**Micro digital servo for small flying models**

**Who and why**
- Our online model shop sells to people who build indoor and light aerobatic aircraft. They need a very light unit that turns a control arm to the angle the receiver asks for.
- Returns come from servos that arrive dead, burn out when jammed, or don't fit the model.

**Performance at 4.8 V**
- 2 g class: 20 mN m stall torque and 7 mN m working torque (0.1 kg at 7 mm)
- 60° in 0.08 s
- 180° of travel for pulses of 500 to 2500 µs, every 20 ms
- Runs on 3.7 to 5.0 V; draws no more than 0.3 A when stalled
- A jammed arm must not burn it out

**Fit**
- Drops into a 16.4 × 8.6 mm opening
- Two mounting holes 19.5 mm apart, centred on the opening, for 1.4 to 1.6 mm screws; output axis 5.75 mm from the nearer hole
- At most 11.5 mm below the mounting face, and 13 mm above it with arm and screw fitted
- Takes the arms customers own: 3.9 mm spline, 20 teeth
- Lead of at least 100 mm with a three-way plug at 1.25 mm pitch: ground, supply, signal

**Mass**
- At most 3 g with arm, screw and plug, wires not counted

**Use and shipping**
- 0 to 40 °C, dry heated halls to damp fields; no rain
- Posted singly in a padded bag; must work after a 1 m drop
- A 5 N tug on the lead must not break a connection

**Business**
- 300,000 a year
- Landed cost at most US$3.00 packed, for a US$10 shelf price
- Processes and suppliers are open

## Design

Sizes are in mm. X runs from the lead end, Z from the underside.

## 1. What the brief fixes
The opening allows a body of 16.0 × 8.2, with 0.2 free on each side. The mounting face is at Z 10.2 and the output axis at X 4.0.

At stall, 20 mN m on a 7 mm arm is 20/7 = 2.9 N. The work load is 0.1 kg × 9.81 × 7 mm = 6.9 mN m. The speed asked for is 60/0.08 = 750°/s.

## 2. An upright motor, 6 × 8
A motor lying down would need a crown gear at its first mesh. Upright, every mesh is a plain spur pair. A 10 mm motor would give more torque, but a 1.2 deck, the motor and a 0.6 floor add up to 11.8, over the 11.5 allowed. The 8 mm motor leaves the body 10.2 deep.

I choose a coreless type for its light rotor. It is ordered at 21 Ω, 26,000 rpm free and 0.38 mN m at stall. Its stall current is 4.8/21 = 0.23 A.

## 3. Four meshes on two axes
The motor needs about 100:1. Three equal meshes would be 4.66:1 each, or 11 teeth driving 51. In a 6.7 wheel that means a module near 6.7/53 = 0.13, half of what I want at the output. Four meshes give 43/9 × 32/11 × 32/11 × 25/10 = 101.1.

Four wheels of 6.5 to 6.7 cannot lie side by side in 16 mm, so they alternate between two axes 4.3 apart. One is the output axis, the other a steel pin at X 8.3. The motor sits at X 12.2.

Grease and wiper drag leave about 0.31 mN m of the motor's stall torque. With 65% efficiency, 0.31 × 101.1 × 0.65 = 20.4 mN m at the output.

Tooth force is torque over working pitch radius, taking 90% per mesh. The faces widen with it:

| Mesh | Module | Wheel torque | Tooth force | Wheel face |
|---|---|---|---|---|
| Motor to first | 0.15 | 1.3 mN m | 0.4 N | 0.5 |
| First to second | 0.2 | 3.4 mN m | 1.1 N | 0.6 |
| Second to third | 0.2 | 8.9 mN m | 2.8 N | 1.2 |
| Third to output | 0.25 | 20 mN m | 6.5 N | 2.0 |

With a form factor near 0.3, the last mesh sees 6.5/(2.0 × 0.25 × 0.3) = 43 MPa at stall and a third of that at work. The second gear's nylon pinion has thicker teeth, with a form factor near 0.45, and sees 2.8/(1.2 × 0.2 × 0.45) = 26 MPa at stall, below the 40 or so at which damp nylon yields.

## 4. Plastic gears, no clutch
Brass gears would survive rougher handling. The plastic set weighs about 0.27 g, and brass is some six times as dense, so it would add over 1 g and break the mass limit. It would also cost more.

The motor pinion, third gear and output gear are acetal, which keeps its strength in damp air. The first and second gears are nylon, which fills their thin wheels more readily.

A slipping clutch in the third gear would add parts, against the cost aim, and height: the servo with arm and screw already takes 11.5 of the 13 allowed above the mounting face. I leave it out. The teeth therefore have no protection from a forced arm, which stays open.

## 5. Plain bearings
Ball bearings would eat the cost aim. The gears run with 0.03 of play on the diameter. The output's 3.9 journal has 0.06 in the top cover, because a nylon bore shrinks in dry air.

A push on the spline goes through the second gear's hub into the deck. A pull ends on a 4.5 collar under the cover's ceiling. The sensor's shaft steadies the output's lower end sideways, but takes no thrust beyond the grip of its socket.

## 6. Sensing the angle
A magnetic sensor would not wear, but it costs more and leaves the second gear without a shaft. A potentiometer under the output does both jobs: its 1.0 shaft carries the second gear, and a flat turns with the output. Its 220° track read at ten bits gives 220/1024 = 0.21° a count.

A lug meets ribs in the top cover 8° past each end of travel, at ±98°, inside the track's ±110°. They overlap by 0.8 × 0.97 at a mean radius of 2.8, so stall presses them at 20/2.8/0.78 = 9 MPa.

## 7. A case in three pieces
The deck takes gears from above, and motor, sensor and board from below. So the middle case is open both ways and has two covers. Walls of 0.9, comfortable for ABS, would leave 8.2 − 1.8 = 6.4 inside, less than a 6.7 wheel. I use black nylon at about 0.6.

Two 1 × 12 screws on one diagonal run from the bottom into the top cover. Pegs on the other diagonal locate both covers. The top cover carries the mounting ears, 0.6 thick, with 1.8 holes.

## 8. Board and lead
The board, 8.0 × 6.7 × 0.6, lies beside the motor and under the potentiometer, whose legs stand in it. It carries the controller and an H-bridge. The controller limits speed to 850°/s to spare the teeth, and lets the motor coast if the output stays stalled.

Three 0.7 wires leave low in the end wall, well below the model's mounting plate. A tongue of the middle case squeezes them to 0.55, about a fifth, so that a tug meets the case before the solder. Two fine wires join motor and board.

## Making
- **Case pieces:** injection moulded nylon with 0.5° draft. At 300,000 a year the moulds pay.
- **Gears:** injection moulded. Each wheel has three sunk gates, so the stubs stay under its face; the pinion has one gate in its free end.
- **Horn:** injection moulded acetal.
- **Board:** glass epoxy, assembled and reflowed, with the controller bought programmed.
- **Bought:** motor, potentiometer, 0.8 × 8 pin, screws, plug and contacts.
- **Accuracy:** the moulds must hold ±0.01 on teeth, journals and bores, and ±0.02 on axis spacings.

## Assembly and service
1. Press the gear pin into the deck.
2. Press in the potentiometer from below until its hooks snap.
3. Press the pinion on the motor, then the motor into its bore. The 2.4 pinion hub passes a 3.0 hole.
4. Fit the board; solder legs, motor wires and lead.
5. Drop in the first, second and third gears and grease them.
6. Turn the flat of the sensor's shaft to face the motor, and slide on the output gear.
7. Fit the top cover, lay the lead in its slot, fit the bottom cover and drive both screws.
8. Push the lead's contacts into the plug and run the servo through its travel. Pack the horn loose, so that nothing levers on the teeth in the post.

The same two screws release both covers for service.

## Check against the brief
- **Stall torque, 20 mN m:** 20.4 calculated at 4.8 V, a thin margin; to be tested. At 40 °C the winding has 8% more resistance and the magnet is 2% weaker, which leaves about 18, a miss: a winding of about 19 Ω, with the same turns in thicker wire, must be ordered instead. A 3.7 V cell gives about 15.
- **Working torque, 7 mN m:** the motor then gives 7/(101.1 × 0.65) + 0.07 = 0.18 of its 0.38 mN m, which leaves about 830°/s at the output; to be tested.
- **60° in 0.08 s:** 60/850 = 0.071 s plus acceleration; to be tested.
- **Travel, 180°:** met; the stops lie 8° beyond each end. Pulse response is to be tested with the programmed controller.
- **Supply, 3.7 to 5.0 V:** to be tested.
- **Stall current, 0.3 A:** met by the ordered winding, 5.0/21 = 0.24 A, or 0.26 A at 0 °C. With 19 Ω it would be 0.29 A.
- **Jammed arm:** to be tested with the programmed controller. A stall heats the motor with up to 1.3 W, or 1.4 W with the 19 Ω winding; how soon it must coast has to be worked out.
- **Opening, holes, axis and spline:** met: 16.0 × 8.2 in 16.4 × 8.6, 1.8 holes 19.5 apart, axis 4.0 + 1.75 = 5.75 from the nearer, 20 teeth on 3.9. The lead end goes in first, tilted, because the 0.7 wires do not fit the gap beside the body.
- **Depth 11.5, height 13:** met, at 10.2 and 11.5.
- **Mass, 3 g:** the budget is 2.45 g with horn, screw and plug. Adding up the pieces gives nearer 2.8 g. To be weighed.
- **Lead and plug:** met, about 110 long for the 100 asked, three ways at 1.25.
- **Climate, drop and 5 N tug:** to be tested.
- **US$3.00:** not costed; quotes must be asked for. Plastic gears, plain bearings and the potentiometer serve it.

Weak spots still open:
- A forced horn can strip teeth. A clutch must be added, or the shop asked.
- Free play at the horn is estimated at 2°. The shop must say if that will do.
- One mesh runs nylon on nylon and one acetal on acetal, so both depend on grease, whose life needs an endurance run.
- Ordinary moulding scatter would spoil the bearing fits. The moulder must prove ±0.01 on samples.

design.py (build123d, millimetres) builds the pieces and their assembly, and ends with product, the parts list, where each made piece names the folder of its shop programs. Its other words: bodies: what moves as one, the first standing still; joins: how the copies of a body hold; joints: a tree, each at 0 in the pose drawn; couples: gears, screws, belts and cables; cables: drawn only; order: each copy with the way it comes from, and how far; show: about six seconds of the product at work; beside: lies by the product; yearly: how many are made in a year; spec: the ratings, loads, sizes and flows of such a product; drives: what moves each axis; tools: tool points with their payload.

FILE: design.py
"""Sub-micro digital servo, 2 g class. X runs along the body from the lead end, Z up from the bottom face."""
import math

from build123d import *


# Case
LENGTH, WIDTH = 16.0, 8.2
LOW_SEAM, HIGH_SEAM, ROOF, TOWER_TOP = 4.0, 10.2, 14.4, 17.0
SLOPE_RUN, SLOPE_FALL = 3.7, 1.3
CORNER_R, EDGE_R, ROOT_R = 0.5, 0.35, 0.15
INSIDE_R = 0.2
WALL, MIDDLE_WALL, FLOOR, DRAFT = 0.6, 0.65, 0.6, 0.5
LEAD_IN = 0.12  # at the mouths of bores and the ends of pegs
# The moulds are precision tools. They hold +-0.01 on teeth, splines, journals, bores, pegs and crush ribs, +-0.02 on axis spacings and on
# the heights of the two gear stacks (bosses, hubs, faces, collar, ceiling, stop ribs), +-0.05 on seats, ledges and catches, +-0.1 on the rest.
# Sizes in nylon are those after it has taken up room moisture.
RUN = 0.03  # play of the gears' plain bearings, on the diameter
JOURNAL_PLAY = 0.06  # the output's journal has more, for the cover's nylon bore shrinks in dry air

# Towers
OUTPUT_X, PIN_X = 4.0, 8.3
TOWER_R, TOWER_BLEND, SMALL_TOWER_R, WAIST_R = 4.2, 1.0, 2.2, 0.25
TOWER_ROOM_R, SMALL_ROOM_R = 3.48, 1.64
RING_D, RING_H = 5.8, 0.25
PAD_FROM, PAD_TO, PAD_W, PAD_H, PAD_CORNER_R, PAD_EDGE_R = 7.1, 9.9, 2.0, 0.7, 0.7, 0.25
GATE_X, DIMPLE_D, DIMPLE_DEPTH, PIP_D = 9.0, 1.1, 0.15, 0.45
CEILING = TOWER_TOP - WALL

# Ears: the mounting face of the 2 g class, two holes for screws of 1.4 to 1.6
EAR_SPAN, EAR_STRAIGHT, EAR_T, EAR_CORNER_R = 23.2, 20.0, 0.6, 0.6
EAR_PITCH, EAR_HOLE = 19.5, 1.8

# Corners: two screws clamp the case on one diagonal, and pegs locate the covers on the other
INSET = 1.0
SCREWS = [(LENGTH - INSET, INSET - WIDTH / 2), (INSET, WIDTH / 2 - INSET)]
PEGS = [(x, -y) for x, y in SCREWS]
SCREW_HEAD_D, SCREW_HEAD_H, RECESS_R = 1.8, 0.5, 1.0
SCREW_D, SCREW_L, SCREW_PITCH = 1.0, 12.0, 0.3
SCREW_CLEAR, SCREW_PILOT, PILOT_DEPTH, PILOT_POINT = 1.1, 0.8, 2.6, 0.25
PEG_D, LOW_PEG_D, PEG_HOLE, PEG_H, POST_R, LOW_POST_R = 0.84, 0.78, 0.9, 1.6, 1.0, 0.9
RIM_H, RIM_PLAY, RIM_INSIDE = 0.35, 0.1, 5.0

# Lead grip: a tongue of the middle case comes down a dovetailed slot and squeezes the wires by a fifth
SLOT_W, SLOT_FLARE, SILL, GRIP_GAP, TONGUE_PLAY = 2.5, 15, 0.7, 0.55, 0.05

# Gear train as (module, teeth, profile shift, tip diameter, diameter at which the root's round begins): 43/9 x 32/11 x 32/11 x 25/10 = 101.1
MOTOR_PINION, FIRST_WHEEL = (0.15, 9, 0.4, 1.72, 1.17), (0.15, 43, -0.4, 6.68, 6.12)
FIRST_PINION, SECOND_WHEEL = (0.2, 11, 0.3, 2.7, 1.96), (0.2, 32, -0.3, 6.7, 5.96)
SECOND_PINION, THIRD_WHEEL = (0.2, 11, 0.45, 2.7, 1.96), (0.2, 32, -0.45, 6.7, 5.97)
LAST_PINION, OUTPUT_WHEEL = (0.25, 10, 0.1, 3.04, 2.25), (0.25, 25, -0.39, 6.48, 5.69)
PRESSURE_ANGLE, BACKLASH = 25, 0.02
# Each mesh has a contact ratio of 1.3 or more, and 1.1 when the bearings' play and the spacing's tolerance open it.
MOTOR_X = PIN_X + FIRST_WHEEL[0] * (FIRST_WHEEL[1] + MOTOR_PINION[1]) / 2
# Both stacks rest on the deck and float 0.12 to 0.28 under the ceiling, which is less than the gap between their wheels
FIRST_FACE, SECOND_FACE, THIRD_FACE, OUTPUT_FACE = 0.5, 0.6, 1.2, 2.0
END_FLOAT, WHEEL_GAP, THRUST_D = 0.2, 0.3, 1.75
FIRST_Z = 9.95  # the wheels' undersides
SECOND_Z = FIRST_Z + FIRST_FACE + WHEEL_GAP
THIRD_Z = SECOND_Z + SECOND_FACE + WHEEL_GAP
OUTPUT_Z = THIRD_Z + THIRD_FACE + WHEEL_GAP
THIRD_TOP = OUTPUT_Z + OUTPUT_FACE + WHEEL_GAP
# Each wheel is fed by three gates in a ring, sunk so that their stubs stay under its face
GATES, GATE_RING_R, GATE_D, GATE_POCKET_D, GATE_SUNK = 3, 2.15, 0.3, 0.9, 0.2
PINION_Z, PINION_FACE, PINION_HUB_D, PINION_HUB_H, PINION_PRESS = 9.1, 0.95, 2.4, 0.7, 0.02
PIN_D, PIN_L, PIN_Z, PIN_PRESS, PIN_BOSS_D = 0.8, 8.0, 8.6, 0.02, 1.9  # the pin is shut in between two blind seats
SHAFT_BOSS_D, BOSS_CUT, WELL_R, WELL_Z = 2.6, 0.45, 3.47, 9.7  # the first wheel runs in a well of the deck

# Output: the 3.9 spline of the 2 g class
SPLINE_D, SPLINE_ROOT_D, SPLINE_TEETH, SPLINE_TOP, SPLINE_EDGE = 3.9, 3.65, 20, 19.7, 0.35
HORN_PILOT, HORN_PILOT_DEPTH = 1.1, 3.7
COLLAR_D = 4.5
# The socket slides on the sensor's shaft; two small ribs on its flat take up the angular play, and let it slip at about 4 N
SOCKET_PLAY, SOCKET_END, KEY_RIB_D, KEY_RIB_L, KEY_RIB_PITCH, KEY_RIB_CRUSH = 0.02, 0.3, 0.2, 1.0, 0.5, 0.03
WEB_GROOVE, WEB_GROOVE_DEPTH, RIM_R = (1.1, 1.85), 1.1, 2.45  # radii and depth
TRAVEL, OVERTRAVEL = 180, 8
# Lug and stop rib meet over 0.8 x 0.97: 9 MPa at stall, a fifth of what the nylon bears
LUG_R, LUG_ANGLE, STOP_ANGLE, STOP_R, STOP_H = 3.3, 24, 20, 2.33, 1.0

# Coreless motor 0608, held by crush ribs between its seat and two rests
MOTOR_D, MOTOR_L, MOTOR_SHAFT, MOTOR_SHAFT_L = 6.0, 8.0, 0.6, 1.2
KNURL_D, KNURL_RIDGES = 0.66, 10
MOTOR_Z = 9.0
MOTOR_EASE, PINION_PASS, REST_W, REST_GAP = 0.08, 3.0, 0.7, 0.1
RIBS, RIB_D, RIB_L, RIB_CRUSH = 8, 0.6, 3.0, 0.045
MOTOR_LEAD_ANGLE, MOTOR_WIRE = 25, 0.25
CAN_T, CAN_FRONT, BRUSH_CAP, MAGNET_R, MAGNET_END, AIR_GAP, COMMUTATOR_R = 0.45, 0.7, 0.8, 1.65, 5.4, 0.15, 0.5
ROTOR_END = 0.05  # the rotor's end play
COIL_GAP = 0.1  # between the coil and the magnet, and the coil and the can

# Potentiometer: its bush alone centres it in the deck, and carries the shaft; two hooks snap over the deck and hold it up
POT_W, POT_H, POT_NOSE_R, POT_Z = 6.0, 2.2, 2.8, 9.0
BUSH_D, BUSH_L, BUSH_PRESS = 1.5, 1.6, 0.04
HOOK_W, HOOK_T, HOOK_ROOM, HOOK_PLAY, BARB, BARB_H = 1.2, 0.3, 0.4, 0.05, 0.35, 0.35
POT_SHAFT, POT_FLAT, POT_SHAFT_TOP = 1.0, 0.75, 15.0
WIPER_R, WIPER_T, WIPER_HUB_D, WIPER_DEPTH, UNIT_PLAY = 1.9, 0.8, 1.5, 0.5, 0.02
LEG_X, LEG_PITCH, LEG_D, LEG_OUT = 7.7, 2.3, 0.4, 0.4

# Board: it lies in the mouth of the middle case, on four ribs, and the bottom cover's ledges clamp it there
BOARD_X, BOARD_L, BOARD_W, BOARD_T, BOARD_Z, BOARD_CORNER = 0.8, 8.0, 6.7, 0.6, LOW_SEAM, 2.0
BOARD_HOLE, BOARD_NOTCH_W = 0.6, 3.5
LEG_HOLES = [(LEG_X, k * LEG_PITCH) for k in (-1, 0, 1)]
MOTOR_HOLES = [(LEG_X, k * LEG_PITCH / 2) for k in (-1, 1)]
LEAD_PAD_X, LEAD_PAD_L, LEAD_PAD_PITCH = 2.2, 1.2, 1.0
LEDGES, LEDGE_T, LEDGE_W, LEDGE_CRUSH = (3.0, 7.6), 0.4, 0.3, 0.04

# Lead and its plug, of the 1.25 pitch PicoBlade type
WIRE_D, WIRE_PITCH = 0.7, 0.75
PLUG_PITCH, PLUG_W, PLUG_T, PLUG_L = 1.25, 4.3, 2.3, 4.3
PLUG_FLANGE_W, PLUG_FLANGE_L, PLUG_RIB = 5.3, 0.7, 0.55
CAVITY_W, CAVITY_T, CAVITY_L, CRIMP_DEPTH = 0.9, 1.4, 3.8, 1.5
PIN_ENTRY, LANCE_AT, LANCE_L, LANCE_W, LANCE_H, BARREL_AT, SOCKET_L = (0.45, 0.6), 2.4, 0.9, 0.7, 0.3, 0.4, 1.6
KEY_L, KEY_RAMP, CATCH_AT, CATCH_BACK, CATCH_RAMP = 1.4, 0.5, 2.9, 0.2, 0.8
PLUG_AT, PLUG_TURN = (-2.7, -27.7, 4.66), (131, 6, -123)
HANK = [
    ((-2.3, -1, 0.7), (-0.6, 0.7, 0.3)), ((-3.3, -3.1, 0.7), (-0.7, 0.5, 0.5)), ((-3.5, -5.9, 1.4), (-0.8, 0.5, 0.4)),
    ((-3.3, -10.1, 3.1), (-0.6, 0.5, 0.7)), ((-3.4, -13.8, 4.3), (-0.2, 0.1, 1)), ((-3.7, -16.6, 4.6), (0.1, -0.1, 1)),
    ((-3.7, -20.7, 6.6), (0.5, 0, 0.9)), ((-1.8, -24.8, 7.5), (0.9, 0.1, 0.5)), ((-1, -26.3, 5.7), (0.9, 0.1, 0.4)),
    ((-1.2, -25.5, 3), (1, 0.3, 0)), ((-2.3, -21.7, 2), (1, 0.1, 0.1)), ((-2.9, -18.6, 2.6), (1, 0, -0.2)),
    ((-3.2, -15.5, 2.9), (1, -0.1, -0.2)), ((-2.8, -11.5, 2.2), (0.8, -0.6, 0.1)), ((-1.9, -7.4, 0.6), (0.6, -0.7, -0.3)),
    ((0.2, -6.2, 1.2), (0.6, -0.5, -0.6)), ((2.4, -7.5, 2.3), (0.6, 0, -0.8)), ((2.5, -10.2, 2.6), (0.8, -0.6, -0.3)),
    ((1, -11.8, 2.2), (0.6, -0.8, 0.1)), ((-2.6, -11.4, 0.6), (0, -0.9, 0.4)), ((-4.9, -10.5, 1.9), (0.7, -0.5, 0.5)),
    ((-4.9, -10.1, 4.4), (1, 0.3, -0.1)), ((-2.2, -10.8, 6.2), (0.2, 1, -0.2)), ((0, -11.7, 5.6), (0.7, 0.7, 0.2)),
    ((0.7, -12.8, 3.8), (1, -0.1, 0.1)), ((-0.6, -13.7, 2), (0.7, -0.7, -0.3)), ((-3.5, -14.1, 1.2), (-0.1, -0.4, -0.9)),
    ((-5.3, -14.5, 2.7), (-0.8, 0.3, -0.5)), ((-4.8, -15.8, 6), (-0.6, 0.6, 0.5)), ((-2.1, -20.4, 6.9), (-1, 0.1, 0.2)),
    ((-2.4, -23.2, 5.5), (-0.9, 0.2, -0.5)), ((-3, -25.4, 5.1), (-0.7, 0.2, -0.7)),
]

# Horn and its screw, supplied loose; the socket is a push fit on the 3.9 spline, and the screw holds it on
HORN_PRESS = 0.03
HORN_HUB_D, HORN_H, HORN_SOCKET, HORN_T, HORN_BLEND, HORN_EDGE_R = 5.6, 2.8, 2.0, 0.9, 1.0, 0.25
HORN_TIP_R, HORN_HOLES, HORN_HOLE, HORN_SCREW_CLEAR = 1.8, (5.0, 7.0), 0.6, 1.5
HORN_SCREW_D, HORN_SCREW_L, HORN_SCREW_PITCH = 1.4, 4.0, 0.45
FLANGE_D, FLANGE_T, HORN_HEAD_D, HORN_HEAD_H = 4.0, 0.3, 2.8, 1.2
HORN_AT, HORN_SCREW_AT = (3.5, 8.5), (3, 14)

UP = (Align.CENTER, Align.CENTER, Align.MIN)
DOWN = (Align.CENTER, Align.CENTER, Align.MAX)


def level(z):
    return Plane.XY.offset(z)


def polar(radius, angle):
    return radius * math.cos(math.radians(angle)), radius * math.sin(math.radians(angle))


def drafted(plan, start, end, angle=DRAFT):
    """A prism from one height to another that narrows on its way."""
    with BuildPart() as prism:
        extrude(level(start) * plan, amount=abs(end - start), dir=(0, 0, end - start))
        sides = prism.faces().filter_by(lambda face: abs(face.normal_at().Z) < 0.5)
        draft(sides, Plane((0, 0, start), z_dir=(0, 0, end - start)), angle)
    return prism.part


def case_outline():
    with BuildSketch() as outline:
        with Locations((LENGTH / 2, 0)):
            RectangleRounded(LENGTH, WIDTH, CORNER_R)
    return outline.sketch


def corner_blocks(centres, radius):
    """Blocks that fill the case's corners, rounded about a screw or peg."""
    reach = 2 * INSET
    with BuildSketch() as blocks:
        for x, y in centres:
            with Locations((x + math.copysign(reach, x - LENGTH / 2), y + math.copysign(reach, y))):
                RectangleRounded(2 * (reach + radius), 2 * (reach + radius), radius)
    return blocks.sketch


def room_outline(wall, post):
    """The inside of a case piece, between its four corner posts."""
    posts = corner_blocks(SCREWS + PEGS, post)
    with BuildSketch() as room:
        with Locations((LENGTH / 2, 0)):
            Rectangle(LENGTH - 2 * wall, WIDTH - 2 * wall)
        add(posts, mode=Mode.SUBTRACT)
        on_walls = [v for axis in (Axis.X, Axis.Y) for end in (0, -1) for v in room.vertices().group_by(axis)[end]]
        fillet(on_walls, INSIDE_R)
    return room.sketch


def lead_slot(depth=BOARD_X, play=0.0):
    """The dovetail through the end wall, from the lower seam down to the sill; it widens inward."""
    side = [(x, SLOT_W / 2 - play + x * math.tan(math.radians(SLOT_FLARE))) for x in (depth, -WALL)]
    with BuildSketch() as plan:
        Polygon(*side, *[(x, -y) for x, y in side[::-1]], align=None)
    return drafted(plan.sketch, LOW_SEAM, SILL)


def slope_cut(drop):
    """All that lies above the roof's slope, lowered by drop."""
    start, rate = LENGTH - SLOPE_RUN, SLOPE_FALL / SLOPE_RUN
    with BuildSketch(Plane.XZ) as wedge:
        Polygon((start - 1, ROOF - drop + rate), (LENGTH + 1, ROOF - drop - SLOPE_FALL - rate), (LENGTH + 1, ROOF - drop + rate), align=None)
    return wedge.sketch


def roof_rim(part):
    """The edges round the flat and the sloped roof, without the ridge between them."""
    flat, sloped = (face.edges() for face in part.faces().filter_by(lambda face: face.normal_at().Z > 0.5))
    return [e for e in flat if e not in sloped] + [e for e in sloped if e not in flat]


def sector(inner, outer, middle, angle):
    with BuildSketch() as piece:
        with BuildLine():
            a = CenterArc((0, 0), inner, middle - angle / 2, angle)
            b = CenterArc((0, 0), outer, middle - angle / 2, angle)
            Line(a @ 0, b @ 0)
            Line(a @ 1, b @ 1)
        make_face()
    return piece.sketch


def gear_outline(gear, turn=0.0):
    """Involute teeth with a full round at the root, tangent to both flanks; the first points along +X, turned on by that share of a pitch."""
    module, teeth, shift, tip_d, foot_d = gear
    alpha = math.radians(PRESSURE_ANGLE)
    pitch_r = module * teeth / 2
    base_r, tip_r, foot_r = pitch_r * math.cos(alpha), tip_d / 2, foot_d / 2
    thickness = module * (math.pi / 2 + 2 * shift * math.tan(alpha)) - BACKLASH / 2

    def half_angle(r):
        roll = math.acos(min(base_r / r, 1))
        return math.degrees(thickness / (2 * pitch_r) + math.tan(alpha) - alpha - math.tan(roll) + roll)

    step = 360 / teeth
    start_r = max(foot_r, base_r)
    flank = [start_r, (start_r + tip_r) / 2, tip_r]
    rise, fall = ([polar(r, side * half_angle(r)) for r in flank] for side in (-1, 1))
    feet = [polar(foot_r, side * half_angle(foot_r)) for side in (-1, 1)]
    with BuildLine() as tooth:
        ThreePointArc(*rise)
        Line(rise[-1], fall[-1])
        lowest = ThreePointArc(*fall)
        if foot_r < base_r:
            Line(feet[0], rise[0])
            lowest = Line(feet[1], fall[0])
        TangentArc(feet[1], polar(foot_r, step - half_angle(foot_r)), tangent=-(lowest % 0))
    with BuildSketch() as outline:
        make_face([edge.rotate(Axis.Z, (k + turn) * step) for k in range(teeth) for edge in tooth.edges()])
    return outline.sketch


def spline_outline(tip_d=SPLINE_D, root_d=SPLINE_ROOT_D, teeth=SPLINE_TEETH):
    tooth = [(root_d / 2, -0.42), (tip_d / 2, -0.2), (tip_d / 2, 0.2), (root_d / 2, 0.42)]
    with BuildSketch() as outline:
        Polygon(*[polar(r, (k + share) * 360 / teeth) for k in range(teeth) for r, share in tooth], align=None)
    return outline.sketch


def flatted_shaft(play=0.0, relief=0.0):
    with BuildSketch() as section:
        Circle((POT_SHAFT + play) / 2)
        with Locations((POT_FLAT - POT_SHAFT / 2 + relief, 0)):
            Rectangle(POT_SHAFT, POT_SHAFT + play, align=(Align.MIN, Align.CENTER), mode=Mode.SUBTRACT)
    return section.sketch


def ledge_plan():
    """Four strips along the side walls that reach in over the board's edges."""
    with BuildSketch() as plan:
        with Locations(*[(x, 0) for x in LEDGES]):
            Rectangle(LEDGE_T, WIDTH)
            Rectangle(LEDGE_T, BOARD_W - 2 * LEDGE_W, mode=Mode.SUBTRACT)
    return plan.sketch


def well_plan():
    """The first wheel's well in the deck; it opens the boss round the potentiometer's bush on that side."""
    with BuildSketch() as plan:
        with Locations((PIN_X, 0)):
            Circle(WELL_R)
        with Locations((OUTPUT_X + BOSS_CUT, 0)):
            Rectangle(WELL_R, SHAFT_BOSS_D, align=(Align.MIN, Align.CENTER))
    return plan.sketch


def gate_places():
    return [polar(GATE_RING_R, 180 + k * 360 / GATES) for k in range(GATES)]


def mouth(diameter, way):
    """Lead-in of a bore that runs up (1) or down (-1) from the current place."""
    wide, narrow = diameter / 2 + LEAD_IN, diameter / 2 - LEAD_IN
    Cone(*(wide, narrow)[::way], 2 * LEAD_IN, align=UP if way > 0 else DOWN, mode=Mode.SUBTRACT)


def make_top_cover():
    outline, room, outer_slope, inner_slope = case_outline(), room_outline(WALL, POST_R), slope_cut(0), slope_cut(WALL)
    stop_at = 180 - TRAVEL / 2 - OVERTRAVEL - (LUG_ANGLE + STOP_ANGLE) / 2
    stops = [sector(STOP_R, TOWER_ROOM_R, side * stop_at, STOP_ANGLE) for side in (-1, 1)]
    with BuildPart() as towers:
        with BuildSketch(mode=Mode.PRIVATE) as plan:
            with Locations((OUTPUT_X, 0)):
                Circle(TOWER_R)
            add(outline, mode=Mode.INTERSECT)
            fillet(plan.vertices().filter_by_position(Axis.X, -1, PIN_X - 1), TOWER_BLEND)
            with Locations((PIN_X, 0)):
                Circle(SMALL_TOWER_R)
            fillet(plan.vertices().filter_by_position(Axis.X, PIN_X - 1, PIN_X), WAIST_R)
        add(drafted(plan.sketch, HIGH_SEAM, TOWER_TOP))
        fillet(towers.faces().sort_by(Axis.Z)[-1].edges(), EDGE_R)
    with BuildPart() as tower_feet:  # blends into the flat of the roof
        for x, radius in ((OUTPUT_X, TOWER_R), (PIN_X, SMALL_TOWER_R)):
            with Locations((x, 0, ROOF)):
                Cone(radius + ROOT_R, radius - ROOT_R, 2 * ROOT_R, align=UP)
        with Locations((LENGTH / 2, 0, ROOF)):
            Box(LENGTH - 2 * CORNER_R, WIDTH - 2 * CORNER_R, WALL, align=UP, mode=Mode.INTERSECT)
    with BuildPart() as ears:
        with BuildSketch(mode=Mode.PRIVATE) as plate:
            with BuildLine():
                left, right = (ThreePointArc(((LENGTH + end * EAR_STRAIGHT) / 2, -WIDTH / 2), ((LENGTH + end * EAR_SPAN) / 2, 0),
                                             ((LENGTH + end * EAR_STRAIGHT) / 2, WIDTH / 2)) for end in (-1, 1))
                Line(left @ 0, right @ 0)
                Line(left @ 1, right @ 1)
            make_face()
            fillet(plate.vertices(), EAR_CORNER_R)
        add(drafted(plate.sketch, HIGH_SEAM, HIGH_SEAM + EAR_T))
        fillet(ears.faces().sort_by(Axis.Z)[-1].edges(), ROOT_R)
        with Locations((LENGTH / 2, 0, HIGH_SEAM)), GridLocations(EAR_PITCH, 0, 2, 1):
            Cylinder(EAR_HOLE / 2, EAR_T, align=UP, mode=Mode.SUBTRACT)
    with BuildPart() as hollow:
        add(drafted(room, HIGH_SEAM, ROOF - WALL))
        extrude(inner_slope, amount=WIDTH, both=True, mode=Mode.SUBTRACT)
        fillet(roof_rim(hollow), ROOT_R)
        with BuildSketch(level(HIGH_SEAM)):
            with Locations((OUTPUT_X, 0)):
                Circle(TOWER_ROOM_R)
        extrude(amount=CEILING - HIGH_SEAM, taper=1.5 * DRAFT)
        with BuildSketch(level(ROOF - WALL)):
            with Locations((PIN_X, 0)):
                Circle(SMALL_ROOM_R)
        extrude(amount=TOWER_TOP - ROOF)
        # two ribs stop the output's lug just past its travel
        with BuildSketch(level(CEILING)):
            with Locations((OUTPUT_X, 0)):
                add(stops)
        extrude(amount=-STOP_H, mode=Mode.SUBTRACT)
    with BuildPart() as cover:
        add(drafted(outline, HIGH_SEAM, ROOF))
        extrude(outer_slope, amount=WIDTH, both=True, mode=Mode.SUBTRACT)
        fillet(roof_rim(cover), EDGE_R)
        add([towers.part, tower_feet.part, ears.part])
        # blends at the ears' roots
        with BuildSketch(Plane.XZ):
            for x, way in ((0, -1), (LENGTH, 1)):
                Polygon((x - way * ROOT_R, HIGH_SEAM + EAR_T), (x + way * ROOT_R, HIGH_SEAM + EAR_T), (x - way * ROOT_R, HIGH_SEAM + EAR_T + 2 * ROOT_R), align=None)
        extrude(amount=WIDTH / 2 - CORNER_R, both=True)
        # ring round the output
        with Locations((OUTPUT_X, 0, TOWER_TOP)):
            Cylinder(RING_D / 2, RING_H, align=UP)
        fillet(cover.faces().sort_by(Axis.Z)[-1].edges(), ROOT_R)
        # pad over the gear pin, with the gate's dimple
        with BuildSketch(mode=Mode.PRIVATE) as pad:
            with Locations((PAD_TO - PAD_W / 2, 0)):
                Circle(PAD_W / 2)
                Rectangle(PAD_TO - PAD_FROM - PAD_W / 2, PAD_W, align=(Align.MAX, Align.CENTER))
            fillet(pad.vertices().group_by(Axis.X)[0], PAD_CORNER_R)
        add(drafted(pad.sketch, TOWER_TOP, TOWER_TOP + PAD_H, 4 * DRAFT))
        fillet(cover.faces().sort_by(Axis.Z)[-1].edges(), PAD_EDGE_R)
        with Locations((GATE_X, 0, TOWER_TOP + PAD_H)):
            Cone(DIMPLE_D / 2 - DIMPLE_DEPTH, DIMPLE_D / 2, DIMPLE_DEPTH, align=DOWN, mode=Mode.SUBTRACT)
            Cylinder(PIP_D / 2, DIMPLE_DEPTH, align=DOWN)
        add(hollow.part, mode=Mode.SUBTRACT)
        # output bearing and the gear pin's seat
        with Locations((OUTPUT_X, 0, CEILING)):
            Cylinder((SPLINE_D + JOURNAL_PLAY) / 2, WALL + RING_H, align=UP, mode=Mode.SUBTRACT)
            mouth(SPLINE_D + JOURNAL_PLAY, 1)
        with Locations((PIN_X, 0, THIRD_TOP + END_FLOAT)):
            Cylinder(PIN_BOSS_D / 2, CEILING - THIRD_TOP, align=UP)
            Cylinder((PIN_D + RUN / 2) / 2, PIN_Z + PIN_L - THIRD_TOP, align=UP, mode=Mode.SUBTRACT)
            mouth(PIN_D, 1)
        # pilots for the screws and holes for the pegs
        with Locations(level(HIGH_SEAM)):
            for places, d in ((SCREWS, SCREW_PILOT), (PEGS, PEG_HOLE)):
                with Locations(*places):
                    Cylinder(d / 2, PILOT_DEPTH, align=UP, mode=Mode.SUBTRACT)
                    mouth(d, 1)
                    with Locations((0, 0, PILOT_DEPTH)):
                        Cone(d / 2, LEAD_IN, PILOT_POINT, align=UP, mode=Mode.SUBTRACT)
    return cover.part


def make_middle_case():
    outline, room, rim = case_outline(), room_outline(MIDDLE_WALL, POST_R), room_outline(WALL + RIM_PLAY, POST_R + RIM_PLAY)
    slot, ribs, well = lead_slot(MIDDLE_WALL, TONGUE_PLAY), ledge_plan(), well_plan()
    with BuildPart() as tongue:
        add(drafted(outline, HIGH_SEAM, SILL + GRIP_GAP))
        add(slot, mode=Mode.INTERSECT)
    with BuildPart() as bay:  # the room for potentiometer and board
        with BuildSketch(mode=Mode.PRIVATE) as plan:
            add(room)
            with Locations((MOTOR_X, 0)):
                Circle(MOTOR_D / 2 + MOTOR_EASE + WALL, mode=Mode.SUBTRACT)
            with Locations((MOTOR_X - MOTOR_D / 3, 0)):
                Rectangle(LENGTH, WIDTH, align=(Align.MIN, Align.CENTER), mode=Mode.SUBTRACT)
            fillet(plan.vertices().group_by(Axis.X)[-1], ROOT_R)
        add(drafted(plan.sketch, LOW_SEAM, POT_Z))
        # the board's seat: four ribs, and a notch in the wall round the motor
        extrude(level(BOARD_Z + BOARD_T) * ribs, amount=POT_Z - BOARD_Z, mode=Mode.SUBTRACT)
        with Locations((BOARD_X + BOARD_L, 0, BOARD_Z)):
            Box(MOTOR_D / 2, BOARD_NOTCH_W, BOARD_T, align=UP)
        # boss under the gear pin
        with Locations((PIN_X, 0, PIN_Z - WALL)):
            Cylinder(PIN_BOSS_D / 2, POT_Z - PIN_Z + WALL, align=UP, mode=Mode.SUBTRACT)
        # windows for the potentiometer's hooks
        with BuildSketch(level(POT_Z)):
            with Locations((OUTPUT_X, 0)):
                Rectangle(HOOK_W + 4 * HOOK_PLAY, POT_W + 2 * HOOK_PLAY)
                Rectangle(HOOK_W + 4 * HOOK_PLAY, POT_W - 2 * (HOOK_T + HOOK_ROOM + HOOK_PLAY), mode=Mode.SUBTRACT)
        extrude(amount=HIGH_SEAM - POT_Z)
    with BuildPart() as case:
        add(drafted(outline, HIGH_SEAM, LOW_SEAM))
        add(tongue.part)
        # rim inside the top cover, broken where the hooks and the first wheel pass
        with BuildSketch(level(HIGH_SEAM)):
            add(rim)
            SlotCenterPoint(((OUTPUT_X + MOTOR_X) / 2, 0), (MOTOR_X, 0), RIM_INSIDE, mode=Mode.SUBTRACT)
            with Locations((OUTPUT_X - HOOK_W, 0)):
                Rectangle(PIN_X + RIM_INSIDE / 2 - OUTPUT_X + HOOK_W, WIDTH, align=(Align.MIN, Align.CENTER), mode=Mode.SUBTRACT)
        extrude(amount=RIM_H)
        with Locations(level(HIGH_SEAM)):
            with Locations(*PEGS):
                Cylinder(PEG_D / 2, PEG_H, align=UP)
            chamfer(case.edges().group_by(Axis.Z)[-1], LEAD_IN)
            # this boss stands above the potentiometer's bush, and takes a push on the spline through the second gear's hub
            with Locations((OUTPUT_X, 0)):
                Cylinder(SHAFT_BOSS_D / 2, SECOND_Z - HIGH_SEAM, align=UP)
        # the first wheel's well, and the boss of the gear pin
        extrude(level(WELL_Z) * well, amount=SECOND_Z - WELL_Z, mode=Mode.SUBTRACT)
        with Locations((PIN_X, 0, WELL_Z)):
            Cylinder(PIN_BOSS_D / 2, FIRST_Z - WELL_Z, align=UP)
        add(bay.part, mode=Mode.SUBTRACT)
        # motor bore, with crush ribs under its seat
        with BuildSketch(Plane.XZ.shift_origin((MOTOR_X, 0, 0))):
            r = MOTOR_D / 2
            Polygon((0, LOW_SEAM), (r + 1.5 * MOTOR_EASE, LOW_SEAM), (r + MOTOR_EASE, MOTOR_Z), (PINION_PASS / 2, MOTOR_Z),
                    (PINION_PASS / 2, HIGH_SEAM), (0, HIGH_SEAM), align=None)
        revolve(axis=Axis((MOTOR_X, 0, 0), (0, 0, 1)), mode=Mode.SUBTRACT)
        with Locations((MOTOR_X, 0, MOTOR_Z - RIB_L)), PolarLocations(r - RIB_CRUSH + RIB_D / 2, RIBS, 180 / RIBS):
            Cylinder(RIB_D / 2, RIB_L, align=UP)
            Cone(LEAD_IN, RIB_D / 2, RIB_D, align=DOWN)
        with Locations((OUTPUT_X, 0, POT_Z)):
            Cylinder((BUSH_D - BUSH_PRESS) / 2, SECOND_Z - POT_Z, align=UP, mode=Mode.SUBTRACT)
            mouth(BUSH_D - BUSH_PRESS, 1)
        with Locations((PIN_X, 0, FIRST_Z)):
            Cylinder((PIN_D - PIN_PRESS) / 2, FIRST_Z - PIN_Z, align=DOWN, mode=Mode.SUBTRACT)
            mouth(PIN_D - PIN_PRESS, -1)
        with Locations(level(LOW_SEAM)):
            with Locations(*SCREWS):
                Cylinder(SCREW_CLEAR / 2, HIGH_SEAM - LOW_SEAM, align=UP, mode=Mode.SUBTRACT)
            with Locations(*PEGS):
                Cylinder(PEG_HOLE / 2, POT_Z - LOW_SEAM, align=UP, mode=Mode.SUBTRACT)
                mouth(PEG_HOLE, 1)
    return case.part


def make_bottom_cover():
    outline, room, slot, ledges = case_outline(), room_outline(WALL, LOW_POST_R), lead_slot(), ledge_plan()
    recesses, over_recesses = corner_blocks(SCREWS, RECESS_R), corner_blocks(SCREWS, RECESS_R + WALL)
    rest = MOTOR_Z - MOTOR_L - REST_GAP
    with BuildPart() as hollow:
        add(drafted(room, LOW_SEAM, FLOOR))
        fillet(hollow.faces().sort_by(Axis.Z)[0].edges(), ROOT_R)
        extrude(over_recesses, amount=rest, mode=Mode.SUBTRACT)
        # rests under the motor's rim, ledges under the board
        with Locations((MOTOR_X, 0)), GridLocations(0, WIDTH, 1, 2):
            Box(LEDGE_T, WIDTH - MOTOR_D + 2 * REST_W, rest, align=UP, mode=Mode.SUBTRACT)
        extrude(ledges, amount=BOARD_Z, mode=Mode.SUBTRACT)
    with BuildPart() as cover:
        add(drafted(outline, LOW_SEAM, 0))
        fillet(cover.faces().sort_by(Axis.Z)[0].edges(), EDGE_R)
        extrude(recesses, amount=SCREW_HEAD_H, mode=Mode.SUBTRACT)
        add([hollow.part, slot], mode=Mode.SUBTRACT)
        with Locations(*SCREWS):
            Cylinder(SCREW_CLEAR / 2, LOW_SEAM, align=UP, mode=Mode.SUBTRACT)
        with Locations(level(LOW_SEAM)), Locations(*PEGS):
            Cylinder(LOW_PEG_D / 2, PEG_H, align=UP)
        chamfer(cover.edges().group_by(Axis.Z)[-1], LEAD_IN)
        # the ledges' tips crush against the board as the screws close the case
        with BuildSketch(level(BOARD_Z)):
            add(ledges)
            Rectangle(2 * LENGTH, BOARD_W, mode=Mode.INTERSECT)
        extrude(amount=LEDGE_CRUSH)
    return cover.part


def compound_gear(wheel, face, pinion, turn, pinion_top, height, bore):
    """A wheel with a pinion on it, a thrust boss on top, and the gates' pockets underneath"""
    large, small = gear_outline(wheel), gear_outline(pinion, turn)
    with BuildPart() as gear:
        extrude(large, amount=face)
        extrude(level(face) * small, amount=pinion_top - face)
        Cylinder(THRUST_D / 2, height, align=UP)
        Cylinder((bore + RUN) / 2, height, align=UP, mode=Mode.SUBTRACT)
        mouth(bore + RUN, 1)
        with Locations(*gate_places()):
            Cone(GATE_POCKET_D / 2, GATE_POCKET_D / 2 - GATE_SUNK / 2, GATE_SUNK, align=UP, mode=Mode.SUBTRACT)
    return gear.part


def make_first_gear():
    return compound_gear(FIRST_WHEEL, FIRST_FACE, FIRST_PINION, 0, SECOND_Z + SECOND_FACE + END_FLOAT - FIRST_Z, THIRD_Z - FIRST_Z, PIN_D)


def make_second_gear():
    return compound_gear(SECOND_WHEEL, SECOND_FACE, SECOND_PINION, 0.5, THIRD_Z + THIRD_FACE + END_FLOAT - SECOND_Z, OUTPUT_Z - SECOND_Z, POT_SHAFT)


def make_third_gear():
    return compound_gear(THIRD_WHEEL, THIRD_FACE, LAST_PINION, 0.5, OUTPUT_Z + OUTPUT_FACE + END_FLOAT - THIRD_Z, THIRD_TOP - THIRD_Z, PIN_D)


def make_motor_pinion():
    """The shaft's knurl bites into the hub; the bore is blind, so it stops on the shaft's tip and leaves the teeth a solid core"""
    teeth, floor = gear_outline(MOTOR_PINION), MOTOR_Z + MOTOR_SHAFT_L - PINION_Z
    with BuildPart() as pinion:
        Cylinder(PINION_HUB_D / 2, PINION_HUB_H, align=UP)
        extrude(level(PINION_HUB_H) * teeth, amount=PINION_FACE)
        Cylinder((MOTOR_SHAFT - PINION_PRESS) / 2, floor, align=UP, mode=Mode.SUBTRACT)
        chamfer(pinion.edges(Select.LAST).sort_by(Axis.Z)[-1], LEAD_IN)
        mouth(MOTOR_SHAFT - PINION_PRESS, 1)
    return pinion.part


def make_output_gear():
    """A push on the spline ends on the second gear's hub, a pull on the collar; the sensor's shaft gets no more than the grip of the socket's ribs."""
    teeth, splines, socket = gear_outline(OUTPUT_WHEEL), spline_outline(), flatted_shaft(SOCKET_PLAY, KEY_RIB_CRUSH)
    lug = sector(SPLINE_D / 2, LUG_R, 180, LUG_ANGLE)
    collar, journal, top = CEILING - END_FLOAT - OUTPUT_Z, TOWER_TOP + RING_H - OUTPUT_Z, SPLINE_TOP - OUTPUT_Z
    with BuildPart() as spline:
        with Locations((0, 0, journal)):
            Cylinder(SPLINE_D / 2 + RUN, top - journal, align=UP)
        fillet(spline.edges().sort_by(Axis.Z)[-1], SPLINE_EDGE)
        extrude(splines, amount=top, mode=Mode.INTERSECT)
    with BuildPart() as gear:
        extrude(teeth, amount=OUTPUT_FACE)
        Cylinder(COLLAR_D / 2, collar, align=UP)
        Cylinder(SPLINE_D / 2, journal, align=UP)
        extrude(lug, amount=collar)
        add(spline.part)
        with BuildSketch():  # cored to an even wall
            Circle(WEB_GROOVE[1])
            Circle(WEB_GROOVE[0], mode=Mode.SUBTRACT)
        extrude(amount=WEB_GROOVE_DEPTH, mode=Mode.SUBTRACT)
        fillet(gear.edges(Select.LAST).group_by(Axis.Z)[-1], EDGE_R)
        with BuildSketch():  # the step that the gates stand in
            Circle(RIM_R)
            Circle(WEB_GROOVE[0], mode=Mode.SUBTRACT)
        extrude(amount=GATE_SUNK, mode=Mode.SUBTRACT)
        # socket, with its floor clear of the shaft's tip, and the two ribs on its flat
        floor = POT_SHAFT_TOP + SOCKET_END - OUTPUT_Z
        extrude(socket, amount=floor, mode=Mode.SUBTRACT)
        with Locations((POT_FLAT - POT_SHAFT / 2 - KEY_RIB_CRUSH + KEY_RIB_D / 2, 0, floor)), GridLocations(0, KEY_RIB_PITCH, 1, 2):
            Cylinder(KEY_RIB_D / 2, KEY_RIB_L, align=DOWN)
        mouth(POT_SHAFT + SOCKET_PLAY, 1)
        with Locations((0, 0, top)):
            Cylinder(HORN_PILOT / 2, HORN_PILOT_DEPTH, align=DOWN, mode=Mode.SUBTRACT)
            mouth(HORN_PILOT, -1)
    return gear.part


def make_horn():
    """Lies on its outer face, the splined socket upward."""
    socket = spline_outline(SPLINE_D - HORN_PRESS, SPLINE_ROOT_D - HORN_PRESS)
    with BuildPart() as horn:
        with BuildSketch() as plan:
            with Locations((HORN_HOLES[-1] / 2, 0)):
                SlotCenterToCenter(HORN_HOLES[-1], 2 * HORN_TIP_R)
            Circle(HORN_HUB_D / 2)
            fillet(plan.vertices().filter_by_position(Axis.X, 1, HORN_HUB_D / 2), HORN_BLEND)
        extrude(amount=HORN_T)
        fillet(horn.faces().sort_by(Axis.Z)[0].edges(), HORN_EDGE_R)
        with Locations((0, 0, HORN_T)):
            Cylinder(HORN_HUB_D / 2, HORN_H - HORN_T, align=UP)
        fillet(horn.faces().sort_by(Axis.Z)[-1].edges(), ROOT_R)
        extrude(level(HORN_H) * socket, amount=-HORN_SOCKET, mode=Mode.SUBTRACT)
        with Locations((0, 0, HORN_H)):
            mouth(SPLINE_D, -1)
        Cylinder(HORN_SCREW_CLEAR / 2, HORN_H, align=UP, mode=Mode.SUBTRACT)
        with Locations(*[(x, 0) for x in HORN_HOLES]):
            Cylinder(HORN_HOLE / 2, HORN_T, align=UP, mode=Mode.SUBTRACT)
    return horn.part


def board_corners():
    x0, x1, y = BOARD_X, BOARD_X + BOARD_L, BOARD_W / 2
    return [(x0, BOARD_CORNER - y), (x0 + BOARD_CORNER, -y), (x1, -y), (x1, y), (x0 + BOARD_CORNER, y), (x0, y - BOARD_CORNER)]


def make_board():
    with BuildPart() as board:
        with BuildSketch():
            Polygon(*board_corners(), align=None)
            with Locations(*LEG_HOLES, *MOTOR_HOLES):
                Circle(BOARD_HOLE / 2, mode=Mode.SUBTRACT)
        extrude(amount=BOARD_T)
    return board.part


# Bought parts

def make_motor_can():
    """Can, front bush, magnet and brush cap; the front face is z = 0"""
    r, bore, cap = MOTOR_D / 2, (MOTOR_SHAFT + UNIT_PLAY) / 2, BRUSH_CAP - MOTOR_L
    with BuildPart() as can:
        with BuildSketch(Plane.XZ):
            Polygon((bore, 0), (bore, -MAGNET_END), (MAGNET_R, -MAGNET_END), (MAGNET_R, -CAN_FRONT), (r - CAN_T, -CAN_FRONT), (r - CAN_T, cap),
                    (0, cap), (0, -MOTOR_L), (r, -MOTOR_L), (r, -INSIDE_R), (r - INSIDE_R, 0), align=None)
        revolve(axis=Axis.Z)
    return can.part


def make_motor_rotor():
    """Knurled shaft, commutator and the hollow coil round the magnet"""
    foot, cup = BRUSH_CAP - MOTOR_L + ROTOR_END, -MAGNET_END - AIR_GAP
    knurl = spline_outline(KNURL_D, MOTOR_SHAFT - UNIT_PLAY, KNURL_RIDGES)
    with BuildPart() as rotor:
        with Locations((0, 0, cup - WALL)):
            Cylinder(MOTOR_D / 2 - CAN_T - COIL_GAP, MAGNET_END - CAN_FRONT + WALL, align=UP)
        with Locations((0, 0, cup)):
            Cylinder(MAGNET_R + COIL_GAP, MAGNET_END, align=UP, mode=Mode.SUBTRACT)
        with Locations((0, 0, foot)):
            Cylinder(COMMUTATOR_R, -MAGNET_END - ROTOR_END - foot, align=UP)
            Cylinder(MOTOR_SHAFT / 2, MOTOR_SHAFT_L - foot, align=UP)
        chamfer(rotor.edges().sort_by(Axis.Z)[-1], LEAD_IN)
        extrude(level(PINION_Z - MOTOR_Z) * knurl, amount=PINION_HUB_H)
    return rotor.part


def make_pot_body():
    """The face that bears on the deck is z = 0; bush and hooks stand up through the deck, three legs reach down through the board"""
    reach, foot, knee = LEG_X - OUTPUT_X, BOARD_Z - LEG_OUT - POT_Z, LEG_D - POT_H
    side, catch = POT_W / 2, HIGH_SEAM + HOOK_PLAY - POT_Z
    with BuildPart() as body:
        with BuildSketch() as plan:
            Rectangle(POT_W, POT_W)
            fillet(plan.vertices().group_by(Axis.X)[0], POT_NOSE_R)
            fillet(plan.vertices().group_by(Axis.X)[-1], CORNER_R)
        extrude(amount=-POT_H)
        with GridLocations(0, POT_W, 1, 2):
            Box(HOOK_W + 2 * HOOK_T, 2 * (HOOK_T + HOOK_ROOM), POT_H - HOOK_T, align=DOWN, mode=Mode.SUBTRACT)
        with BuildSketch(Plane.YZ):
            Polygon((side - HOOK_T, -POT_H), (side, -POT_H), (side, catch), (side + BARB, catch), (side, catch + BARB_H), (side - HOOK_T, catch + BARB_H), align=None)
            mirror(about=Plane.YZ)
        extrude(amount=HOOK_W / 2, both=True)
        for _, y in LEG_HOLES:
            with BuildLine():
                FilletPolyline((side - LEG_D, y, knee), (reach, y, knee), (reach, y, foot), radius=LEG_D)
            with BuildSketch(Plane.YZ.offset(side - LEG_D)):
                with Locations((y, knee)):
                    Circle(LEG_D / 2)
            sweep()
        chamfer(body.edges().group_by(Axis.Z)[0], LEAD_IN)
        Cylinder(BUSH_D / 2, BUSH_L, align=UP)
        chamfer(body.edges(Select.LAST).filter_by(GeomType.CIRCLE).sort_by(Axis.Z)[-1], LEAD_IN)
        with Locations((0, 0, -WIPER_DEPTH)):
            Cylinder((POT_SHAFT + UNIT_PLAY) / 2, WIPER_DEPTH + BUSH_L, align=UP, mode=Mode.SUBTRACT)
        with Locations((0, 0, -WIPER_DEPTH - AIR_GAP - WIPER_T / 2)):
            Cylinder(WIPER_R + AIR_GAP, WIPER_T + 2 * (AIR_GAP + UNIT_PLAY), mode=Mode.SUBTRACT)
    return body.part


def make_pot_shaft():
    """The wiper's disc on a hub that takes the shaft's thrust, the round that carries the second gear, and the flat that the output gear turns"""
    flatted = flatted_shaft()
    with BuildPart() as shaft:
        with Locations((0, 0, -WIPER_DEPTH - AIR_GAP - WIPER_T / 2)):
            Cylinder(WIPER_R, WIPER_T)
            Cylinder(WIPER_HUB_D / 2, WIPER_T + 2 * AIR_GAP)
        with Locations((0, 0, -WIPER_DEPTH)):
            Cylinder(POT_SHAFT / 2, OUTPUT_Z - SOCKET_END - POT_Z + WIPER_DEPTH, align=UP)
        extrude(flatted, amount=POT_SHAFT_TOP - POT_Z)
        chamfer(shaft.faces().sort_by(Axis.Z)[-1].edges(), LEAD_IN)
    return shaft.part

def make_gear_pin():
    with BuildPart() as pin:
        Cylinder(PIN_D / 2, PIN_L, align=UP)
        chamfer(pin.edges().filter_by(GeomType.CIRCLE), PIN_D / 10)
    return pin.part


def cross_head_screw(d, length, head_d, head_h, flange=None):
    with BuildPart() as screw:
        Cylinder(d / 2, length, align=DOWN)
        chamfer(screw.edges().sort_by(Axis.Z)[0], d / 5)
        Cylinder(head_d / 2, head_h, align=UP)
        fillet(screw.edges().sort_by(Axis.Z)[-1], 0.6 * head_h)
        if flange:
            Cylinder(flange[0] / 2, flange[1], align=UP)
        with BuildSketch(Plane.XZ, Plane.YZ):
            Polygon((-0.3 * head_d, head_h), (-0.1 * head_d, 0.3 * head_h), (0.1 * head_d, 0.3 * head_h), (0.3 * head_d, head_h), align=None)
        extrude(amount=0.07 * head_d, both=True, mode=Mode.SUBTRACT)
    return screw.part


def make_case_screw():
    return cross_head_screw(SCREW_D, SCREW_L, SCREW_HEAD_D, SCREW_HEAD_H)


def make_horn_screw():
    return cross_head_screw(HORN_SCREW_D, HORN_SCREW_L, HORN_HEAD_D, HORN_HEAD_H, (FLANGE_D, FLANGE_T))


def make_plug():
    """The wires enter at z = 0, the header's pins at z = PLUG_L; the catches are on +Y."""
    with BuildPart() as plug:
        Box(PLUG_W, PLUG_T, PLUG_L, align=UP)
        Box(PLUG_FLANGE_W, PLUG_T, PLUG_FLANGE_L, align=UP)
        with BuildSketch(*[Plane.YZ.offset(side * (PLUG_W - PLUG_RIB) / 2) for side in (-1, 1)]):
            back = PLUG_T / 2
            Polygon((back, 0), (back + PLUG_RIB, 0), (back + PLUG_RIB, KEY_L), (back, KEY_L + KEY_RAMP), align=None)
            Polygon((back, CATCH_AT - CATCH_BACK), (back + PLUG_RIB, CATCH_AT), (back, CATCH_AT + CATCH_RAMP), align=None)
        extrude(amount=PLUG_RIB / 2, both=True)
        with GridLocations(PLUG_PITCH, 0, 3, 1):
            Box(CAVITY_W, CAVITY_T, CAVITY_L, align=UP, mode=Mode.SUBTRACT)
            Box(*PIN_ENTRY, PLUG_L, align=UP, mode=Mode.SUBTRACT)
            with Locations((0, -PLUG_T / 2, LANCE_AT)):
                Box(LANCE_W, PLUG_T, LANCE_L, align=UP, mode=Mode.SUBTRACT)
    return plug.part


def make_contact():
    """Crimp barrel, socket box and the lance that latches in the plug's window."""
    with BuildPart() as contact:
        with Locations((0, 0, BARREL_AT)):
            Box(CAVITY_W - 2 * UNIT_PLAY, CAVITY_T - 2 * UNIT_PLAY, CAVITY_L - BARREL_AT, align=UP)
        Cylinder(WIRE_D / 2, CRIMP_DEPTH, align=UP, mode=Mode.SUBTRACT)
        with Locations((0, 0, CAVITY_L)):
            Box(*PIN_ENTRY, SOCKET_L, align=DOWN, mode=Mode.SUBTRACT)
        with BuildSketch(Plane.YZ):
            side, heel = UNIT_PLAY - CAVITY_T / 2, LANCE_AT + UNIT_PLAY
            Polygon((side, heel), (side, LANCE_AT + LANCE_L), (side - LANCE_H, heel), align=None)
        extrude(amount=LANCE_W / 3, both=True)
    return contact.part


PLUG_PLACE = Location(PLUG_AT, PLUG_TURN)


def lead_wire(way, colour):
    """From its pad under the board, through the grip and the hank, into its contact. way: 1 signal, 0 supply, -1 ground."""
    plug, low = Plane(PLUG_PLACE), SILL + GRIP_GAP / 2
    socket = plug.from_local_coords((way * PLUG_PITCH, 0, 0))
    points = [Vector(0, way * WIRE_PITCH, low), *(Vector(at) + Vector(across).normalized() * way * WIRE_PITCH for at, across in HANK), socket]
    hank = [(b, ((b - a).normalized() + (c - b).normalized()).normalized()) for a, b, c in zip(points, points[1:], points[2:])]
    through = [((LEAD_PAD_X + LEAD_PAD_L / 2, way * LEAD_PAD_PITCH, BOARD_Z), (0, 0, -1)),
               ((MIDDLE_WALL, way * WIRE_PITCH, low), (-1, 0, 0)), (points[0], (-1, 0, 0)), *hank,
               (socket, plug.z_dir), (socket + plug.z_dir * CRIMP_DEPTH, plug.z_dir)]
    return {"d": WIRE_D, "finish": colour + " plastic", "through": [["case", list(at), list(heading)] for at, heading in through]}


def motor_wire(way, colour):
    """From the side of the brush cap, up into its hole in the board"""
    x, y = polar(MOTOR_D / 2, 180 - way * MOTOR_LEAD_ANGLE)
    return {"d": MOTOR_WIRE, "finish": colour + " plastic", "through": [
        ["case", [MOTOR_X + x, y, MOTOR_Z - MOTOR_L + BRUSH_CAP / 2], [-1, 0, 0]], ["case", [*MOTOR_HOLES[way > 0], BOARD_Z], [0, 0, 1]]]}


if __name__ == "__main__":
    case_screw, contact = make_case_screw(), make_contact()
    assembly = Compound(children=[
        Location((0, 0, 0)) * make_middle_case(),  # Middle case-1
        Location((0, 0, 0)) * make_top_cover(),  # Top cover-1
        Location((0, 0, 0)) * make_bottom_cover(),  # Bottom cover-1
        *[Location((x, y, SCREW_HEAD_H), (180, 0, 0)) * case_screw for x, y in SCREWS],  # Case screw
        Location((MOTOR_X, 0, MOTOR_Z)) * make_motor_can(),  # Motor can-1
        Location((MOTOR_X, 0, MOTOR_Z)) * make_motor_rotor(),  # Motor rotor-1
        Location((MOTOR_X, 0, PINION_Z)) * make_motor_pinion(),  # Motor pinion-1
        Location((PIN_X, 0, PIN_Z)) * make_gear_pin(),  # Gear pin-1
        Location((PIN_X, 0, FIRST_Z)) * make_first_gear(),  # First gear-1
        Location((OUTPUT_X, 0, SECOND_Z)) * make_second_gear(),  # Second gear-1
        Location((PIN_X, 0, THIRD_Z)) * make_third_gear(),  # Third gear-1
        Location((OUTPUT_X, 0, OUTPUT_Z)) * make_output_gear(),  # Output gear-1
        Location((OUTPUT_X, 0, POT_Z)) * make_pot_body(),  # Potentiometer body-1
        Location((OUTPUT_X, 0, POT_Z)) * make_pot_shaft(),  # Potentiometer shaft-1
        Location((0, 0, BOARD_Z)) * make_board(),  # Control board-1
        PLUG_PLACE * make_plug(),  # Plug housing-1
        *[PLUG_PLACE * Location((k * PLUG_PITCH, 0, 0)) * contact for k in (-1, 0, 1)],  # Plug contact
        Location(HORN_AT) * make_horn(),  # Horn-1
        Location((*HORN_SCREW_AT, HORN_HEAD_H), (180, 0, 0)) * make_horn_screw(),  # Horn screw-1
    ])

MOTOR = ("coreless DC motor 0608, 6 x 8, 4.8 V, 21 ohms, 26000 rpm, 0.23 A and 0.38 mN m at stall, "
         "N45H magnet, 675 turns of 0.053 wire, knurled 0.6 shaft, with leads")
POT = "servo potentiometer 5 kohm linear, 220 degrees, 6 x 6, with bearing bush, snap hooks and flatted shaft"
PLUG = "crimp plug, 3 ways at 1.25 pitch, PicoBlade type"

product = {
    "name": "Sub-micro digital servo, 2 g",
    "yearly": 300000,
    "pieces": {
        "Top cover": {"folder": "top_cover", "material": "PA6", "finish": "black plastic"},
        "Middle case": {"folder": "middle_case", "material": "PA6", "finish": "black plastic"},
        "Bottom cover": {"folder": "bottom_cover", "material": "PA6", "finish": "black plastic"},
        # The loaded third and output gears are greased acetal, which stays strong in damp air. The first and second are too thin
        # for acetal to fill, and are nylon with lightly stressed teeth
        "Motor pinion": {"folder": "motor_pinion", "material": "acetal (POM)", "finish": "white plastic"},
        "First gear": {"folder": "first_gear", "material": "PA6", "finish": "#f0ead8 plastic"},
        "Second gear": {"folder": "second_gear", "material": "PA6", "finish": "#f0ead8 plastic"},
        "Third gear": {"folder": "third_gear", "material": "acetal (POM)", "finish": "white plastic"},
        "Output gear": {"folder": "output_gear", "material": "acetal (POM)", "finish": "white plastic"},
        "Horn": {"folder": "horn", "material": "acetal (POM)", "finish": "white plastic"},
        "Control board": {"folder": "control_board", "material": "FR4", "finish": "green"},
        "Motor can": {"bought": MOTOR, "material": "steel", "finish": "nickel", "grams": 0.66},
        "Motor rotor": {"bought": MOTOR, "material": "copper", "finish": "copper", "grams": 0.26},
        "Potentiometer body": {"bought": POT, "material": "PBT-GF30", "finish": "#2f8f4e plastic", "grams": 0.1},
        "Potentiometer shaft": {"bought": POT, "material": "brass", "finish": "brass", "grams": 0.08},
        "Gear pin": {"bought": "ISO2338 0.8x8"},
        "Case screw": {"bought": "thread-forming screw 1 x 12, cross-recessed pan head", "material": "steel", "finish": "nickel", "grams": 0.07,
                       "threads": [{"male": True, "d": SCREW_D, "pitch": -SCREW_PITCH, "from": [0, 0, 0], "to": [0, 0, -SCREW_L]}]},
        "Horn screw": {"bought": "thread-forming screw 1.4 x 4, cross-recessed flange head", "material": "steel", "finish": "nickel", "grams": 0.1,
                       "threads": [{"male": True, "d": HORN_SCREW_D, "pitch": -HORN_SCREW_PITCH, "from": [0, 0, 0], "to": [0, 0, -HORN_SCREW_L]}]},
        "Plug housing": {"bought": PLUG, "material": "PA6", "finish": "white plastic", "grams": 0.035},
        "Plug contact": {"bought": PLUG, "material": "phosphor bronze", "finish": "tin", "grams": 0.01},
    },
    "bodies": {
        "case": ["Middle case-1"],
        "output": ["Output gear-1", "Potentiometer shaft-1"],
        "third gear": ["Third gear-1"],
        "second gear": ["Second gear-1"],
        "first gear": ["First gear-1"],
        "rotor": ["Motor rotor-1", "Motor pinion-1"],
    },
    "joins": [
        ["Gear pin-1", "Middle case-1", "press"],
        ["Motor can-1", "Middle case-1", "press"],
        ["Potentiometer body-1", "Middle case-1", "press"],
        ["Potentiometer body-1", "Middle case-1", "snap"],
        ["Control board-1", "Potentiometer body-1", "solder"],
        ["Motor pinion-1", "Motor rotor-1", "press"],
        ["Output gear-1", "Potentiometer shaft-1", "press"],
    ],
    "joints": [
        # The range is the controller's; the lug meets its ribs OVERTRAVEL beyond each end, inside the potentiometer's track
        {"name": "output", "type": "hinge", "on": "case", "moves": "output", "at": [OUTPUT_X, 0, TOWER_TOP], "axis": [0, 0, 1], "range": [-TRAVEL / 2, TRAVEL / 2]},
        {"name": "third gear", "type": "hinge", "on": "case", "moves": "third gear", "at": [PIN_X, 0, THIRD_Z], "axis": [0, 0, 1]},
        {"name": "second gear", "type": "hinge", "on": "case", "moves": "second gear", "at": [OUTPUT_X, 0, SECOND_Z], "axis": [0, 0, 1]},
        {"name": "first gear", "type": "hinge", "on": "case", "moves": "first gear", "at": [PIN_X, 0, FIRST_Z], "axis": [0, 0, 1]},
        {"name": "rotor", "type": "hinge", "on": "case", "moves": "rotor", "at": [MOTOR_X, 0, MOTOR_Z], "axis": [0, 0, 1]},
    ],
    "couples": [
        {"follows": "third gear", "drive": "output", "ratio": -OUTPUT_WHEEL[1] / LAST_PINION[1], "between": ["Third gear-1", "Output gear-1"]},
        {"follows": "second gear", "drive": "third gear", "ratio": -THIRD_WHEEL[1] / SECOND_PINION[1], "between": ["Second gear-1", "Third gear-1"]},
        {"follows": "first gear", "drive": "second gear", "ratio": -SECOND_WHEEL[1] / FIRST_PINION[1], "between": ["First gear-1", "Second gear-1"]},
        {"follows": "rotor", "drive": "first gear", "ratio": -FIRST_WHEEL[1] / MOTOR_PINION[1], "between": ["Motor pinion-1", "First gear-1"]},
    ],
    # The motor would run faster than the class's 60 degrees in 0.08 s; the controller limits it to 850 degrees a second, to spare the teeth.
    "drives": [{"joint": "output", "by": ["Motor can-1", "Motor rotor-1"], "rated": 0.007, "peak": 0.02, "speed": 750, "brake": False}],
    "tools": [{"on": "Output gear-1", "at": [OUTPUT_X, -HORN_HOLES[-1], SPLINE_TOP], "payload_kg": 0.1}],
    # Rail +BATT, 3.7 to 5.0 V from the receiver: 4 mA at rest, 45 mA running, 0.23 A at stall; red wire to J1.2, brown return to J1.1.
    #   It feeds the H-bridge U2 (DRV8837, 1.8 A).
    # Rail VDD, from +BATT through the filter R2 and C3, 3 mA: the controller U1 (PIC12F1501, 10-bit converter) and the potentiometer.
    # Pulse input: orange wire to J1.3, through R1 to U1. U1 is ordered programmed; it lets the motor coast when pulses cease or the output stalls.
    # Motor: U2's two outputs, by the red and the blue wire in J2. Potentiometer: its three legs stand in RV1's holes, the wiper on C4 and U1's converter.
    # No brake and no fan.
    "cables": [lead_wire(-1, "#5f3a36"), lead_wire(0, "#d2322d"), lead_wire(1, "#eb8c2d"), motor_wire(-1, "#d2322d"), motor_wire(1, "#2850b4")],
    # Wires are soldered once the board is on, the teeth are greased, and the lead is laid in its slot before the bottom cover closes
    "order": [
        {"put": ["Middle case-1"]},
        {"put": ["Gear pin-1"], "from": [0, 0, 1], "travel": 5},
        {"put": ["Potentiometer body-1", "Potentiometer shaft-1"], "from": [0, 0, -1], "travel": 14},
        {"group": "motor", "steps": [{"put": ["Motor can-1", "Motor rotor-1"]}, {"put": ["Motor pinion-1"], "from": [0, 0, 1], "travel": 3}]},
        {"put": ["@motor"], "from": [0, 0, -1], "travel": 12},
        {"put": ["Control board-1"], "from": [0, 0, -1], "travel": 19},
        {"put": ["First gear-1"], "from": [0, 0, 1], "travel": 12},
        {"put": ["Second gear-1"], "from": [0, 0, 1], "travel": 15},
        {"put": ["Third gear-1"], "from": [0, 0, 1], "travel": 18},
        {"put": ["Output gear-1"], "from": [0, 0, 1], "travel": 23},
        {"put": ["Top cover-1"], "from": [0, 0, 1], "travel": 35},
        {"put": ["Bottom cover-1"], "from": [0, 0, -1], "travel": 26},
        {"put": ["Case screw-1", "Case screw-2"], "from": [0, 0, -1], "travel": 38},
        {"put": ["Plug housing-1", "Plug contact-1", "Plug contact-2", "Plug contact-3"], "from": [0, 0, 1], "travel": 10},
        {"put": ["Horn-1", "Horn screw-1"], "from": [0, 0, 1], "travel": 25},
    ],
    "beside": ["Horn-1", "Horn screw-1"],
    "show": [
        {"move": {"output": TRAVEL / 2}, "seconds": 1.2},
        {"move": {"output": -TRAVEL / 2}, "seconds": 2},
        {"move": {"output": TRAVEL / 4}, "seconds": 1.2},
        {"move": {"output": -TRAVEL / 6}, "seconds": 0.8},
        {"move": {"output": 0}, "seconds": 0.8},
    ],
    "spec": {"grams": 2.45, "size": [None, None, SPLINE_TOP], "volts": 4.8, "watts": 1.1,
             "loads": [{"joint": "output", "newton_metres": 0.02}, {"on": "Output gear-1", "newtons": 2.8, "way": [0, 1, 0], "at": [OUTPUT_X, 0, SPLINE_TOP]}]},
}
